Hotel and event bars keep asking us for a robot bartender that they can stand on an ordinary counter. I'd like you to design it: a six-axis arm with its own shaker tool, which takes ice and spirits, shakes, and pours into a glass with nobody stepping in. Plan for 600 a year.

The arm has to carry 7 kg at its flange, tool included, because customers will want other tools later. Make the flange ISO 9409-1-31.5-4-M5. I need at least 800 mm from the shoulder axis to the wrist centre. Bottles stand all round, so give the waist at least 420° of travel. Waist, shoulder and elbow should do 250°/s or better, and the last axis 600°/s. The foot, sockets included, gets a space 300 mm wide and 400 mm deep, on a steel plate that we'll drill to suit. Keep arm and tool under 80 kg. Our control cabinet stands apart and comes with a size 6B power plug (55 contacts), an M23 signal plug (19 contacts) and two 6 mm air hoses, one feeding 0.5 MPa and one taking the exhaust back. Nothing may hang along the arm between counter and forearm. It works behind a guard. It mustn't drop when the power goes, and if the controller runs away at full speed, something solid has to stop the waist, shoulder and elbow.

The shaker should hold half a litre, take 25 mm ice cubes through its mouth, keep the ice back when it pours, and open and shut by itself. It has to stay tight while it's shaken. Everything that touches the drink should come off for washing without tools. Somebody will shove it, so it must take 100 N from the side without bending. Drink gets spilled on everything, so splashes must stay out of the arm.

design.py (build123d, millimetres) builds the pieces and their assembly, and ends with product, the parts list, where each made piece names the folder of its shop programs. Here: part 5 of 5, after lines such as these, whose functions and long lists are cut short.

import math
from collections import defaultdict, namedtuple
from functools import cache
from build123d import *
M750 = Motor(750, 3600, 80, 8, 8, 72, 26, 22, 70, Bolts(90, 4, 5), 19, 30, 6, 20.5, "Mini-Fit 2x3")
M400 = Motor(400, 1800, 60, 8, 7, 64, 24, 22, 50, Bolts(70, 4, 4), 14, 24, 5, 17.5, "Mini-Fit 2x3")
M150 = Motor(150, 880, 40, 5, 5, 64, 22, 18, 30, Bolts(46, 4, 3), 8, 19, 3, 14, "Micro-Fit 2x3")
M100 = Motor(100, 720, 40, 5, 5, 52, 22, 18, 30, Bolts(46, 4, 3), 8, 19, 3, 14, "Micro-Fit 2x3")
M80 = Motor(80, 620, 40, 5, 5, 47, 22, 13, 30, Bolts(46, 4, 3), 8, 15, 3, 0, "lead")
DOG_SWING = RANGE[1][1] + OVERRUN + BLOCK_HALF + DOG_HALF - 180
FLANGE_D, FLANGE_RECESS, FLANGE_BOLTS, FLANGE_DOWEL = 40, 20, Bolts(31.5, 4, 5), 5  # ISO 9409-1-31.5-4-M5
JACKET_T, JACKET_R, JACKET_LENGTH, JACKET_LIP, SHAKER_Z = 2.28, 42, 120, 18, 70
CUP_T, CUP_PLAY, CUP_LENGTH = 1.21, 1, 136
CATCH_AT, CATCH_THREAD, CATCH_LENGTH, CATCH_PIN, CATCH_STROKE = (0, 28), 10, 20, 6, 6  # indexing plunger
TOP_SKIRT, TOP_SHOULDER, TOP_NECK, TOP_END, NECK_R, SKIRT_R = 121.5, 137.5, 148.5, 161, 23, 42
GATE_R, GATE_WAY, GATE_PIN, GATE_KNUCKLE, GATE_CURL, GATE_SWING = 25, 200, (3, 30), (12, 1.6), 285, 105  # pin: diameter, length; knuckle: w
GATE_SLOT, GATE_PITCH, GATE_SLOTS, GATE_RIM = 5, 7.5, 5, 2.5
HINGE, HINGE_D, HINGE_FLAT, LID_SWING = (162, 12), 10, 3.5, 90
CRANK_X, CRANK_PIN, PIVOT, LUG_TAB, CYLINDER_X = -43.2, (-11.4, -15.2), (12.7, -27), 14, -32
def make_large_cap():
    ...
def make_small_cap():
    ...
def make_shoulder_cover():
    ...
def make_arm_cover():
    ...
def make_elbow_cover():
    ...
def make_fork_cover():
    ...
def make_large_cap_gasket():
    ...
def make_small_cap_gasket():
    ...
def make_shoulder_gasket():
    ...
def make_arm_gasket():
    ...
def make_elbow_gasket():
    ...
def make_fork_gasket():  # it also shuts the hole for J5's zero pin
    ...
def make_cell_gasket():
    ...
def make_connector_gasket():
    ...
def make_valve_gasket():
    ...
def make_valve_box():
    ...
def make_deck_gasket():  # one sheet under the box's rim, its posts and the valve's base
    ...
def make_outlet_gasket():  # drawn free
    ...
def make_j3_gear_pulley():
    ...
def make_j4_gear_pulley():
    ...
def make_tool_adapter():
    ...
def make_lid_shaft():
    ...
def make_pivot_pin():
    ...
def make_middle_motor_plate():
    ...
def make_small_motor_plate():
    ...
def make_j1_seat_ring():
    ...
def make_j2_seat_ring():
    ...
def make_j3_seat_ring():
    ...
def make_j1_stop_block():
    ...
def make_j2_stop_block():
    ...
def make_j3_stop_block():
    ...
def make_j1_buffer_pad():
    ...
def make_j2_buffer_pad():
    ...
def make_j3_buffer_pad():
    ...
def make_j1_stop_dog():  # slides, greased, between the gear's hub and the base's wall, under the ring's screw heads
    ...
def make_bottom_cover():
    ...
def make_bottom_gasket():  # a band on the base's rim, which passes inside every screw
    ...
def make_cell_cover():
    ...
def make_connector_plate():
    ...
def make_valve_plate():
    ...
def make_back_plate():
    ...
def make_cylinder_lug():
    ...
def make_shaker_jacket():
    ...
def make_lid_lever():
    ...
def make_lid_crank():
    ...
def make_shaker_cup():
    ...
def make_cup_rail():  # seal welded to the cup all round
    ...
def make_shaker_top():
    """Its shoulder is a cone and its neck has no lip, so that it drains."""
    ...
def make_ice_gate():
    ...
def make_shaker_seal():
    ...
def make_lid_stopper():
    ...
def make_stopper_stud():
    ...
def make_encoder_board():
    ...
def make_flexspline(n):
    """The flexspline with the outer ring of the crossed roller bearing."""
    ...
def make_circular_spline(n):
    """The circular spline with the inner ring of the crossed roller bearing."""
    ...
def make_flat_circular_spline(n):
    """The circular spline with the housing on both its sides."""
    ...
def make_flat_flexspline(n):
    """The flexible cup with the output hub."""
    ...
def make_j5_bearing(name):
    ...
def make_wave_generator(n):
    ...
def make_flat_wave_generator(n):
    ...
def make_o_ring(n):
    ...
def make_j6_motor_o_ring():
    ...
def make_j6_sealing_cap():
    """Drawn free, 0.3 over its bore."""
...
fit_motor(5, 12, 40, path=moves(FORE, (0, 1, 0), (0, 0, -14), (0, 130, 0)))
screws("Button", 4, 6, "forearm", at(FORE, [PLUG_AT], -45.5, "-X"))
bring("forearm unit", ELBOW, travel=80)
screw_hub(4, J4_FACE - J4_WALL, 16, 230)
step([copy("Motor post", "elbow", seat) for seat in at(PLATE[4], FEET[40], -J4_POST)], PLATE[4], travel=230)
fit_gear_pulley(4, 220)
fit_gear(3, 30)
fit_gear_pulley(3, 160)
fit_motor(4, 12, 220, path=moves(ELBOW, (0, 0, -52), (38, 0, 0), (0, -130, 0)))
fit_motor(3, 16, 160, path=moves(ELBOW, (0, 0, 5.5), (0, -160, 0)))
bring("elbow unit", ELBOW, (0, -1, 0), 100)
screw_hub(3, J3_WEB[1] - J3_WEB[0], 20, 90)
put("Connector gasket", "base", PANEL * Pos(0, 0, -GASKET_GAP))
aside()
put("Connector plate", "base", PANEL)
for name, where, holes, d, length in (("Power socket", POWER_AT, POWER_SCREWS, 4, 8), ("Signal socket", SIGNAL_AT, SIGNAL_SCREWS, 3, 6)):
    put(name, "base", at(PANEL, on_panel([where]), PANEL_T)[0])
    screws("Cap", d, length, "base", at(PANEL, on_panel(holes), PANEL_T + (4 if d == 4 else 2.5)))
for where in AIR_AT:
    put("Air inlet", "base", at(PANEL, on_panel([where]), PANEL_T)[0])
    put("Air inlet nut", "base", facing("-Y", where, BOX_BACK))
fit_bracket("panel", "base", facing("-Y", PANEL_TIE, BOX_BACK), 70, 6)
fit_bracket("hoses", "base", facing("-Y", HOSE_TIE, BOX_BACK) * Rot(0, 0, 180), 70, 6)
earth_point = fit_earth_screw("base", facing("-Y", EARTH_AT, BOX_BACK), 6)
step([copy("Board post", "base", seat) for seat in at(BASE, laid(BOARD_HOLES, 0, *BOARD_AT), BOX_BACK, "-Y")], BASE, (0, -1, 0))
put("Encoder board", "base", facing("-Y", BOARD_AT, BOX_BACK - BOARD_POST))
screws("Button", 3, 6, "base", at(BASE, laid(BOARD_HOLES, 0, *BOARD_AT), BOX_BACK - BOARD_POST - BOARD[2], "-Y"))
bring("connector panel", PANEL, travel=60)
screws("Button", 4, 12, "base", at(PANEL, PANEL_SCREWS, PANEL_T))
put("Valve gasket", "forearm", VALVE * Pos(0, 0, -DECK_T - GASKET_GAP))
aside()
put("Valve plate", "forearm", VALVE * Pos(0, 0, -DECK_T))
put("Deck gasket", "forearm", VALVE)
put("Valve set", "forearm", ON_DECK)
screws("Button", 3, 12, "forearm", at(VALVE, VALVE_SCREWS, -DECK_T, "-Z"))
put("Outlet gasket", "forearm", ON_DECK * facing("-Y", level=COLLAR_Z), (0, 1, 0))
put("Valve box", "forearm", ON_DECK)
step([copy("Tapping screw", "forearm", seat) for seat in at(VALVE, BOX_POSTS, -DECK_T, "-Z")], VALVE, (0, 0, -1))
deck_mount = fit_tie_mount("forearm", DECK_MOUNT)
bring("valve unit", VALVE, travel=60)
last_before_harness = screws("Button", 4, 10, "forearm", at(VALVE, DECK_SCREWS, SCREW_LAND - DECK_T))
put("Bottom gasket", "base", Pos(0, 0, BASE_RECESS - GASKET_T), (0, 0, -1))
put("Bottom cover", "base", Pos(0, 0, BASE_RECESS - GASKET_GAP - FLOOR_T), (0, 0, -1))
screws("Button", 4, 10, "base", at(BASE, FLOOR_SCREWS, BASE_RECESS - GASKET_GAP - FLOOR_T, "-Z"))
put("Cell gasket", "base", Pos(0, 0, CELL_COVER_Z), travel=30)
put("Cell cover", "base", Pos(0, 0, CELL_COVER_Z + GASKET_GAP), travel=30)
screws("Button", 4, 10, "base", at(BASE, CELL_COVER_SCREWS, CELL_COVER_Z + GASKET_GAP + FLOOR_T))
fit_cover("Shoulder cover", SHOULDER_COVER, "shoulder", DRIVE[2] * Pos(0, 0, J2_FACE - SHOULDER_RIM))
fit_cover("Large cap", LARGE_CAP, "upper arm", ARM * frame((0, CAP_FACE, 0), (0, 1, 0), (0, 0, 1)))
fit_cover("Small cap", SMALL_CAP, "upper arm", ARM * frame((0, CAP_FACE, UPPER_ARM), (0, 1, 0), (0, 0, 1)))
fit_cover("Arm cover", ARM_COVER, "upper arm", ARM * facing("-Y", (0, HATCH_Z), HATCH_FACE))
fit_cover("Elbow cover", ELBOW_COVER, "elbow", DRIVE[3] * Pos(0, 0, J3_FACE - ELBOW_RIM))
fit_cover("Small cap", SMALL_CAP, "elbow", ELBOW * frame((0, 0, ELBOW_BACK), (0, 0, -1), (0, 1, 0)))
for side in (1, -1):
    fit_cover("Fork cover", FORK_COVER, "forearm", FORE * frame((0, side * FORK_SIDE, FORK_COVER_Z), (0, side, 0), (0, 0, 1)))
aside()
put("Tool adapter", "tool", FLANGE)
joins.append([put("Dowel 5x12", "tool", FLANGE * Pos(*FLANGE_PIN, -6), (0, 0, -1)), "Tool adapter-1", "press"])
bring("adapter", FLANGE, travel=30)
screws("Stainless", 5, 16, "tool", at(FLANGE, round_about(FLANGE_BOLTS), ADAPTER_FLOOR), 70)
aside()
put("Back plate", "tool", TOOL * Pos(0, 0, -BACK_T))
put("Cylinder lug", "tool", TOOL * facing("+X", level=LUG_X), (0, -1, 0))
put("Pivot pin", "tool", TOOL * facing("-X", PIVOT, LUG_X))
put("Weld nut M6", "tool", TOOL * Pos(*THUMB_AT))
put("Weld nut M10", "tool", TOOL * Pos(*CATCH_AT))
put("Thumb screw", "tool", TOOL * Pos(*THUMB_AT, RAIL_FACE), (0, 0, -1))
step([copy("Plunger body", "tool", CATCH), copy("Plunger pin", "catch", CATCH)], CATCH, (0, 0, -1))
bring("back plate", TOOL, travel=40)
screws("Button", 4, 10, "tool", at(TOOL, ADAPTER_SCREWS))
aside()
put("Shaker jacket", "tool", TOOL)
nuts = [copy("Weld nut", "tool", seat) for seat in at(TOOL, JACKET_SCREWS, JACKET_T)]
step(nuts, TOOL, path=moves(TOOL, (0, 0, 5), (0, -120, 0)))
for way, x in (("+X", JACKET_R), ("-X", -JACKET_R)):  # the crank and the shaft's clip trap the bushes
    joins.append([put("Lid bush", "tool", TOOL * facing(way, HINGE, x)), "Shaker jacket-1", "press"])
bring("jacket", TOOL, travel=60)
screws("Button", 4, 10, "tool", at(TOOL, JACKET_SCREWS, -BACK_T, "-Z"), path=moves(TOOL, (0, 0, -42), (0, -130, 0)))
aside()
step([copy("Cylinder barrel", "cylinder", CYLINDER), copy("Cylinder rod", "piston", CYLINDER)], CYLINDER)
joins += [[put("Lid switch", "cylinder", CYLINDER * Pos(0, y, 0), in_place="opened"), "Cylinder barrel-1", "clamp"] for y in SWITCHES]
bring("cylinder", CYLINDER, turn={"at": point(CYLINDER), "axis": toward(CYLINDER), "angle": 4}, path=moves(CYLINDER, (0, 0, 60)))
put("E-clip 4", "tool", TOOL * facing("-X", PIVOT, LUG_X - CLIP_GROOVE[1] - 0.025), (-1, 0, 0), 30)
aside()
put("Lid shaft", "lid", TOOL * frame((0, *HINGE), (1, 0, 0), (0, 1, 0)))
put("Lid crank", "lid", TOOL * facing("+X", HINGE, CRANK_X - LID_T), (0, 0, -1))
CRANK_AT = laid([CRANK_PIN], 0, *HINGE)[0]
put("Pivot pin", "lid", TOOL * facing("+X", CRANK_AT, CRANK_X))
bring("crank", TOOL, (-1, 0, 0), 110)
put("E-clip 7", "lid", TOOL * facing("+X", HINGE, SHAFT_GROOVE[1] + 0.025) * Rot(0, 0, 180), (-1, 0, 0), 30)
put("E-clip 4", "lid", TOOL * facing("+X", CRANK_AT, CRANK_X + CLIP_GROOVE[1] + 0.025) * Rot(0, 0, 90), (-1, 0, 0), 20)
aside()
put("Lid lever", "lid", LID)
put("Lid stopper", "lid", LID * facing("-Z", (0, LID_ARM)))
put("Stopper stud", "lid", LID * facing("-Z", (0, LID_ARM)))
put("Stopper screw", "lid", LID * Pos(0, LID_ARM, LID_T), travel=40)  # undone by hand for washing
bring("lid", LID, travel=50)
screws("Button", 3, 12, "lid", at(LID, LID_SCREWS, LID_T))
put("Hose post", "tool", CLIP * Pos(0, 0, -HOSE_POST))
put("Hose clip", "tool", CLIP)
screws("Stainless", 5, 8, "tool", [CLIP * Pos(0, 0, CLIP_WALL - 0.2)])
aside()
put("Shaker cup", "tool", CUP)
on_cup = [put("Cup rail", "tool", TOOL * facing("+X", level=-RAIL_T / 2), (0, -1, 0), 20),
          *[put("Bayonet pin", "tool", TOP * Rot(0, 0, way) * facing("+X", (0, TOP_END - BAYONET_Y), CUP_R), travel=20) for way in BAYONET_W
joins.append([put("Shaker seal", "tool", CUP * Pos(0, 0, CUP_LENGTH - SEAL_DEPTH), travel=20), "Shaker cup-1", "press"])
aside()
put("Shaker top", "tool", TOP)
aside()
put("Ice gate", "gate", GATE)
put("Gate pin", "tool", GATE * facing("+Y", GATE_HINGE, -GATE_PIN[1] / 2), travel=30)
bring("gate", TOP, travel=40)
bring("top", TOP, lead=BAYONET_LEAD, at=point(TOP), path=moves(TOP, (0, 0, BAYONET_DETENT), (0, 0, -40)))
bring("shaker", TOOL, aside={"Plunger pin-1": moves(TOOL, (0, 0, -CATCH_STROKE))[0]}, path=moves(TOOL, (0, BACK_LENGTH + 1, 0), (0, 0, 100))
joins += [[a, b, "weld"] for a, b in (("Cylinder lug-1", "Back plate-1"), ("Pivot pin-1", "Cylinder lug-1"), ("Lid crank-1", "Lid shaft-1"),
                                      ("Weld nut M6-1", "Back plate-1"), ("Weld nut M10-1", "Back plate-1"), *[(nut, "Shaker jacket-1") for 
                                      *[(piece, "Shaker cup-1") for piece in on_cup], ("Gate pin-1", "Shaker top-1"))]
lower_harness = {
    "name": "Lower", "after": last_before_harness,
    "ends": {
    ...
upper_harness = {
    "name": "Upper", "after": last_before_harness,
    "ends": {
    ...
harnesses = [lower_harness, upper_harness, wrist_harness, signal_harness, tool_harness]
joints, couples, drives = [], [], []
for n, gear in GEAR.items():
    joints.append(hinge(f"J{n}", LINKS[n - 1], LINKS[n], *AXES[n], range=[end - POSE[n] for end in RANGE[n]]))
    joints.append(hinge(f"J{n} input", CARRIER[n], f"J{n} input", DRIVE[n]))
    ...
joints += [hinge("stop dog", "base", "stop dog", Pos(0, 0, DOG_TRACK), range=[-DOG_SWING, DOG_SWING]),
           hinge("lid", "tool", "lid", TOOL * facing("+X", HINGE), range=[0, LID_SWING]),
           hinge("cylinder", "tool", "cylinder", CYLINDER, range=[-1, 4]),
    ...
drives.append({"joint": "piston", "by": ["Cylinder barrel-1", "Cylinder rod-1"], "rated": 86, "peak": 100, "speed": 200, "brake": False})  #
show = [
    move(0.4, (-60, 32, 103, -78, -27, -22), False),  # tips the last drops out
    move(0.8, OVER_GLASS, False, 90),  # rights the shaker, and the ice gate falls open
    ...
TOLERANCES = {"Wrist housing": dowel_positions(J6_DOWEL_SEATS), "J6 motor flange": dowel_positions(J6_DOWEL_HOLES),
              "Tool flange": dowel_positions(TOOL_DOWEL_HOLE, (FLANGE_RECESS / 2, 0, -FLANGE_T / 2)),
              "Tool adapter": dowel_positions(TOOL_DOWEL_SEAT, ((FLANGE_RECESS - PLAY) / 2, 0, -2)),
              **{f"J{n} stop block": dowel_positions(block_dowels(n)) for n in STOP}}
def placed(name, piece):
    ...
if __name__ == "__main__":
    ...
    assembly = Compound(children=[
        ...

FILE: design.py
        *placed("Small motor plate", make_small_motor_plate()),  # Small motor plate
        *placed("J4 gear pulley", make_j4_gear_pulley()),  # J4 gear pulley
        *placed("J3 gear pulley", make_j3_gear_pulley()),  # J3 gear pulley
        *placed("J1 stop block", make_j1_stop_block()),  # J1 stop block
        *placed("J1 stop dog", make_j1_stop_dog()),  # J1 stop dog
        *placed("J2 stop block", make_j2_stop_block()),  # J2 stop block
        *placed("J3 stop block", make_j3_stop_block()),  # J3 stop block
        *placed("J1 buffer pad", make_j1_buffer_pad()),  # J1 buffer pad
        *placed("J2 buffer pad", make_j2_buffer_pad()),  # J2 buffer pad
        *placed("J3 buffer pad", make_j3_buffer_pad()),  # J3 buffer pad
        *placed("J1 seat ring", make_j1_seat_ring()),  # J1 seat ring
        *placed("J2 seat ring", make_j2_seat_ring()),  # J2 seat ring
        *placed("J3 seat ring", make_j3_seat_ring()),  # J3 seat ring
        *placed("Middle motor plate", make_middle_motor_plate()),  # Middle motor plate
        *placed("Connector plate", make_connector_plate()),  # Connector plate
        *placed("Encoder board", make_encoder_board()),  # Encoder board
        *placed("Valve plate", make_valve_plate()),  # Valve plate
        *placed("Valve box", make_valve_box()),  # Valve box
        *placed("Bottom cover", make_bottom_cover()),  # Bottom cover
        *placed("Cell cover", make_cell_cover()),  # Cell cover
        *placed("Shoulder cover", make_shoulder_cover()),  # Shoulder cover
        *placed("Large cap", make_large_cap()),  # Large cap
        *placed("Small cap", make_small_cap()),  # Small cap
        *placed("Arm cover", make_arm_cover()),  # Arm cover
        *placed("Elbow cover", make_elbow_cover()),  # Elbow cover
        *placed("Fork cover", make_fork_cover()),  # Fork cover
        *placed("Large cap gasket", make_large_cap_gasket()),  # Large cap gasket
        *placed("Small cap gasket", make_small_cap_gasket()),  # Small cap gasket
        *placed("Shoulder gasket", make_shoulder_gasket()),  # Shoulder gasket
        *placed("Arm gasket", make_arm_gasket()),  # Arm gasket
        *placed("Elbow gasket", make_elbow_gasket()),  # Elbow gasket
        *placed("Fork gasket", make_fork_gasket()),  # Fork gasket
        *placed("Cell gasket", make_cell_gasket()),  # Cell gasket
        *placed("Connector gasket", make_connector_gasket()),  # Connector gasket
        *placed("Valve gasket", make_valve_gasket()),  # Valve gasket
        *placed("Deck gasket", make_deck_gasket()),  # Deck gasket
        *placed("Outlet gasket", make_outlet_gasket()),  # Outlet gasket
        *placed("Bottom gasket", make_bottom_gasket()),  # Bottom gasket
        *placed("Tool adapter", make_tool_adapter()),  # Tool adapter
        *placed("Back plate", make_back_plate()),  # Back plate
        *placed("Cylinder lug", make_cylinder_lug()),  # Cylinder lug
        *placed("Pivot pin", make_pivot_pin()),  # Pivot pin
        *placed("Shaker jacket", make_shaker_jacket()),  # Shaker jacket
        *placed("Shaker cup", make_shaker_cup()),  # Shaker cup
        *placed("Cup rail", make_cup_rail()),  # Cup rail
        *placed("Shaker seal", make_shaker_seal()),  # Shaker seal
        *placed("Shaker top", make_shaker_top()),  # Shaker top
        *placed("Ice gate", make_ice_gate()),  # Ice gate
        *placed("Lid shaft", make_lid_shaft()),  # Lid shaft
        *placed("Lid crank", make_lid_crank()),  # Lid crank
        *placed("Lid lever", make_lid_lever()),  # Lid lever
        *placed("Lid stopper", make_lid_stopper()),  # Lid stopper
        *placed("Stopper stud", make_stopper_stud()),  # Stopper stud
        *placed("Air inlet", make_air_inlet()),  # Air inlet
        *placed("Air inlet nut", make_air_inlet_nut()),  # Air inlet nut
        *placed("Belt 174", make_belt(4)),  # Belt 174
        *placed("Belt 300", make_belt(3)),  # Belt 300
        *placed("Belt 324", make_belt(5)),  # Belt 324
        *placed("Belt 370", make_belt(1)),  # Belt 370
        *placed("Board post", make_post("Board post")),  # Board post
        *placed("Motor post", make_post("Motor post")),  # Motor post
        *placed("Hose post", make_post("Hose post")),  # Hose post
        *placed("Brake 100 W", make_brake(M100)),  # Brake 100 W
        *placed("Brake 400 W", make_brake(M400)),  # Brake 400 W
        *placed("Brake 150 W", make_brake(M150)),  # Brake 150 W
        *placed("Brake 80 W", make_brake(M80)),  # Brake 80 W
        *placed("Brake 750 W", make_brake(M750)),  # Brake 750 W
        *placed("Cylinder barrel", make_cylinder_barrel()),  # Cylinder barrel
        *placed("Cylinder rod", make_cylinder_rod()),  # Cylinder rod
        *placed("Dowel 3x10", make_dowel(3, 10)),  # Dowel 3x10
        *placed("Dowel 5x10", make_dowel(5, 10)),  # Dowel 5x10
        *placed("Dowel 5x12", make_dowel(5, 12)),  # Dowel 5x12
        *placed("Stop dowel 5x16", make_dowel(5, 16)),  # Stop dowel 5x16
        *placed("Stop dowel 6x20", make_dowel(6, 20)),  # Stop dowel 6x20
        *placed("Stop dowel 8x24", make_dowel(8, 24)),  # Stop dowel 8x24
        *placed("E-clip 4", make_e_clip(4)),  # E-clip 4
        *placed("E-clip 7", make_e_clip(7)),  # E-clip 7
        *placed("Earth lock washer", make_earth_lock_washer()),  # Earth lock washer
        *placed("Encoder 100 W", make_encoder(M100)),  # Encoder 100 W
        *placed("Encoder 400 W", make_encoder(M400)),  # Encoder 400 W
        *placed("Encoder 150 W", make_encoder(M150)),  # Encoder 150 W
        *placed("Encoder 80 W", make_encoder(M80)),  # Encoder 80 W
        *placed("Encoder 750 W", make_encoder(M750)),  # Encoder 750 W
        *placed("Hose clip", make_hose_clip()),  # Hose clip
        *placed("Hose union", make_hose_union()),  # Hose union
        *placed("J1 O-ring", make_o_ring(1)),  # J1 O-ring
        *placed("J1 circular spline", make_circular_spline(1)),  # J1 circular spline
        *placed("J1 flexspline", make_flexspline(1)),  # J1 flexspline
        *placed("J1 lip seal", make_lip_seal(1)),  # J1 lip seal
        *placed("J1 wave generator", make_wave_generator(1)),  # J1 wave generator
        *placed("J2 O-ring", make_o_ring(2)),  # J2 O-ring
        *placed("J2 circular spline", make_circular_spline(2)),  # J2 circular spline
        *placed("J2 flexspline", make_flexspline(2)),  # J2 flexspline
        *placed("J2 lip seal", make_lip_seal(2)),  # J2 lip seal
        *placed("J2 wave generator", make_wave_generator(2)),  # J2 wave generator
        *placed("J3 O-ring", make_o_ring(3)),  # J3 O-ring
        *placed("J3 circular spline", make_circular_spline(3)),  # J3 circular spline
        *placed("J3 flexspline", make_flexspline(3)),  # J3 flexspline
        *placed("J3 lip seal", make_lip_seal(3)),  # J3 lip seal
        *placed("J3 wave generator", make_wave_generator(3)),  # J3 wave generator
        *placed("J4 O-ring", make_o_ring(4)),  # J4 O-ring
        *placed("J4 circular spline", make_circular_spline(4)),  # J4 circular spline
        *placed("J4 flexspline", make_flexspline(4)),  # J4 flexspline
        *placed("J4 lip seal", make_lip_seal(4)),  # J4 lip seal
        *placed("J4 wave generator", make_wave_generator(4)),  # J4 wave generator
        *placed("J5 circular spline", make_flat_circular_spline(5)),  # J5 circular spline
        *placed("J5 flexspline", make_flat_flexspline(5)),  # J5 flexspline
        *placed("J5 wave generator", make_flat_wave_generator(5)),  # J5 wave generator
        *placed("J5 output bearing", make_j5_bearing("output")),  # J5 output bearing
        *placed("J5 input bearing", make_j5_bearing("input")),  # J5 input bearing
        *placed("J5 pilot bearing", make_j5_bearing("pilot")),  # J5 pilot bearing
        *placed("J6 circular spline", make_flat_circular_spline(6)),  # J6 circular spline
        *placed("J6 flexspline", make_flat_flexspline(6)),  # J6 flexspline
        *placed("J6 O-ring", make_o_ring(6)),  # J6 O-ring
        *placed("J6 motor O-ring", make_j6_motor_o_ring()),  # J6 motor O-ring
        *placed("J6 sealing cap", make_j6_sealing_cap()),  # J6 sealing cap
        *placed("J6 wave generator", make_flat_wave_generator(6)),  # J6 wave generator
        *placed("Lid bush", make_lid_bush()),  # Lid bush
        *placed("Lid switch", make_lid_switch()),  # Lid switch
        *placed("Plunger body", make_plunger_body()),  # Plunger body
        *placed("Plunger pin", make_plunger_pin()),  # Plunger pin
        *placed("Bayonet pin", make_bayonet_pin()),  # Bayonet pin
        *placed("Gate pin", make_dowel(*GATE_PIN)),  # Gate pin
        *placed("Motor pulley 20T", make_motor_pulley(4)),  # Motor pulley 20T
        *placed("Motor pulley 27T", make_motor_pulley(5)),  # Motor pulley 27T
        *placed("Motor pulley 28T", make_motor_pulley(3)),  # Motor pulley 28T
        *placed("Motor pulley 34T", make_motor_pulley(1)),  # Motor pulley 34T
        *placed("Power socket", make_power_socket()),  # Power socket
        *placed("Rotor 100 W", make_rotor(M100)),  # Rotor 100 W
        *placed("Rotor 400 W", make_rotor(M400)),  # Rotor 400 W
        *placed("Rotor 150 W", make_rotor(M150)),  # Rotor 150 W
        *placed("Rotor 80 W", make_rotor(M80)),  # Rotor 80 W
        *placed("Rotor 750 W", make_rotor(M750)),  # Rotor 750 W
        *placed("Signal socket", make_signal_socket()),  # Signal socket
        *placed("Stator 100 W", make_stator(M100)),  # Stator 100 W
        *placed("Stator 400 W", make_stator(M400)),  # Stator 400 W
        *placed("Stator 150 W", make_stator(M150)),  # Stator 150 W
        *placed("Stator 80 W", make_stator(M80)),  # Stator 80 W
        *placed("Stator 750 W", make_stator(M750)),  # Stator 750 W
        *placed("Thumb screw", make_thumb_screw()),  # Thumb screw
        *placed("Stopper screw", make_stopper_screw()),  # Stopper screw
        *placed("Tie mount", make_tie_mount()),  # Tie mount
        *placed("Valve set", make_valve_set()),  # Valve set
        *placed("Washer M4", make_washer(4)),  # Washer M4
        *placed("Washer M5", make_washer(5)),  # Washer M5
        *placed("Weld nut", make_weld_nut(4)),  # Weld nut
        *placed("Weld nut M6", make_weld_nut(6)),  # Weld nut M6
        *placed("Weld nut M10", make_weld_nut(CATCH_THREAD)),  # Weld nut M10
        *placed("Wrist bearing inner ring", make_bearing_ring(False)),  # Wrist bearing inner ring
        *placed("Wrist bearing outer ring", make_bearing_ring(True)),  # Wrist bearing outer ring
        *placed("Button screw M3x12", make_screw("Button", 3, 12)),  # Button screw M3x12
        *placed("Button screw M3x16", make_screw("Button", 3, 16)),  # Button screw M3x16
        *placed("Button screw M3x6", make_screw("Button", 3, 6)),  # Button screw M3x6
        *placed("Button screw M3x8", make_screw("Button", 3, 8)),  # Button screw M3x8
        *placed("Button screw M4x10", make_screw("Button", 4, 10)),  # Button screw M4x10
        *placed("Button screw M4x12", make_screw("Button", 4, 12)),  # Button screw M4x12
        *placed("Button screw M4x6", make_screw("Button", 4, 6)),  # Button screw M4x6
        *placed("Button screw M4x8", make_screw("Button", 4, 8)),  # Button screw M4x8
        *placed("Cap screw M3x10", make_screw("Cap", 3, 10)),  # Cap screw M3x10
        *placed("Cap screw M3x16", make_screw("Cap", 3, 16)),  # Cap screw M3x16
        *placed("Cap screw M3x18", make_screw("Cap", 3, 18)),  # Cap screw M3x18
        *placed("Cap screw M3x20", make_screw("Cap", 3, 20)),  # Cap screw M3x20
        *placed("Cap screw M3x25", make_screw("Cap", 3, 25)),  # Cap screw M3x25
        *placed("Cap screw M3x35", make_screw("Cap", 3, 35)),  # Cap screw M3x35
        *placed("Cap screw M3x6", make_screw("Cap", 3, 6)),  # Cap screw M3x6
        *placed("Cap screw M4x10", make_screw("Cap", 4, 10)),  # Cap screw M4x10
        *placed("Cap screw M4x12", make_screw("Cap", 4, 12)),  # Cap screw M4x12
        *placed("Cap screw M4x14", make_screw("Cap", 4, 14)),  # Cap screw M4x14
        *placed("Cap screw M4x16", make_screw("Cap", 4, 16)),  # Cap screw M4x16
        *placed("Cap screw M4x20", make_screw("Cap", 4, 20)),  # Cap screw M4x20
        *placed("Cap screw M4x30", make_screw("Cap", 4, 30)),  # Cap screw M4x30
        *placed("Cap screw M4x40", make_screw("Cap", 4, 40)),  # Cap screw M4x40
        *placed("Cap screw M4x6", make_screw("Cap", 4, 6)),  # Cap screw M4x6
        *placed("Cap screw M4x8", make_screw("Cap", 4, 8)),  # Cap screw M4x8
        *placed("Cap screw M5x14", make_screw("Cap", 5, 14)),  # Cap screw M5x14
        *placed("Cap screw M5x16", make_screw("Cap", 5, 16)),  # Cap screw M5x16
        *placed("Cap screw M5x20", make_screw("Cap", 5, 20)),  # Cap screw M5x20
        *placed("Cap screw M5x35", make_screw("Cap", 5, 35)),  # Cap screw M5x35
        *placed("Cap screw M5x45", make_screw("Cap", 5, 45)),  # Cap screw M5x45
        *placed("Cap screw M6x25", make_screw("Cap", 6, 25)),  # Cap screw M6x25
        *placed("Cap screw M6x40", make_screw("Cap", 6, 40)),  # Cap screw M6x40
        *placed("Cap screw M6x55", make_screw("Cap", 6, 55)),  # Cap screw M6x55
        *placed("Set screw M3x4", make_screw("Set", 3, 4)),  # Set screw M3x4
        *placed("Set screw M4x6", make_screw("Set", 4, 6)),  # Set screw M4x6
        *placed("Set screw M6x6", make_screw("Set", 6, 6)),  # Set screw M6x6
        *placed("Stainless screw M5x16", make_screw("Cap", 5, 16)),  # Stainless screw M5x16
        *placed("Stainless screw M5x8", make_screw("Cap", 5, 8)),  # Stainless screw M5x8
        *placed("Tapping screw", make_tapping_screw()),  # Tapping screw
    ])

    product = {
        "name": "Six-axis bartending robot arm, 7 kg, with shaker tool",
        "yearly": 600,
        "pieces": pieces,
        "bodies": bodies,
        "joins": joins,
        "joints": joints,
        "stops": [{"joint": "lid", "at": LID_SWING, "between": ["Lid stopper-1", "Shaker top-1"]},
                  {"joint": "gate", "at": 0, "between": ["Ice gate-1", "Shaker top-1"]}, {"joint": "gate", "at": GATE_SWING, "between": ["Ice gate-1", "Shaker cup-1"]},
                  *[{"joint": "stop dog", "at": side * DOG_SWING, "between": ["J1 stop dog-1", f"J1 buffer pad-{k}"]} for k, side in ((1, -1), (2, 1))]],
        "loops": [{"between": ["piston", "lid"], "at": point(TOOL, (CYLINDER_X, *CRANK_AT)), "axis": toward(TOOL, (1, 0, 0))}],
        "couples": couples,
        "followers": [{"joint": "stop dog", "between": ["J1 stop dog-1", "J1 stop block-1"], "pushed": True}],
        "drives": drives,
        "tools": [{"on": "Tool flange-1", "at": point(FLANGE), "payload_kg": 7}],
        "harnesses": harnesses,
        "tolerances": TOLERANCES,
        "order": benches[0],
        "show": show,
        "stands": False,
        "mounted": ["Base-1"],  # by four M8 to a steel plate, inside a guard: the links can crush
        "spec": {
            "grams": 69000,  # the arm's 67 kg, and the shaker tool's 2
            "mates": [["Tool flange-1", f"PCD {FLANGE_BOLTS.d}"]],
            # The drink, which wets only the shaker: ice and spirits go in past the open gate, and it is poured through the gate's slots
            "flows": [{"of": "water", "bar": 0.1, "in": point(TOOL, (0, CUP_LENGTH / 2, SHAKER_Z)), "out": point(TOOL, (0, TOP_END - 4, SHAKER_Z)),
                       "open": {"piston": 0, "gate": gate}, "shut": {"piston": STROKE}, "bore": bore} for gate, bore in ((90, 30), (0, GATE_SLOT - 1))],
            "loads": [{"on": "Shaker jacket-1", "newtons": 100, "way": toward(TOOL, (1, 0, 0)), "at": point(TOOL, (-JACKET_R, 20, SHAKER_Z))}]},  # a hand's push
    }
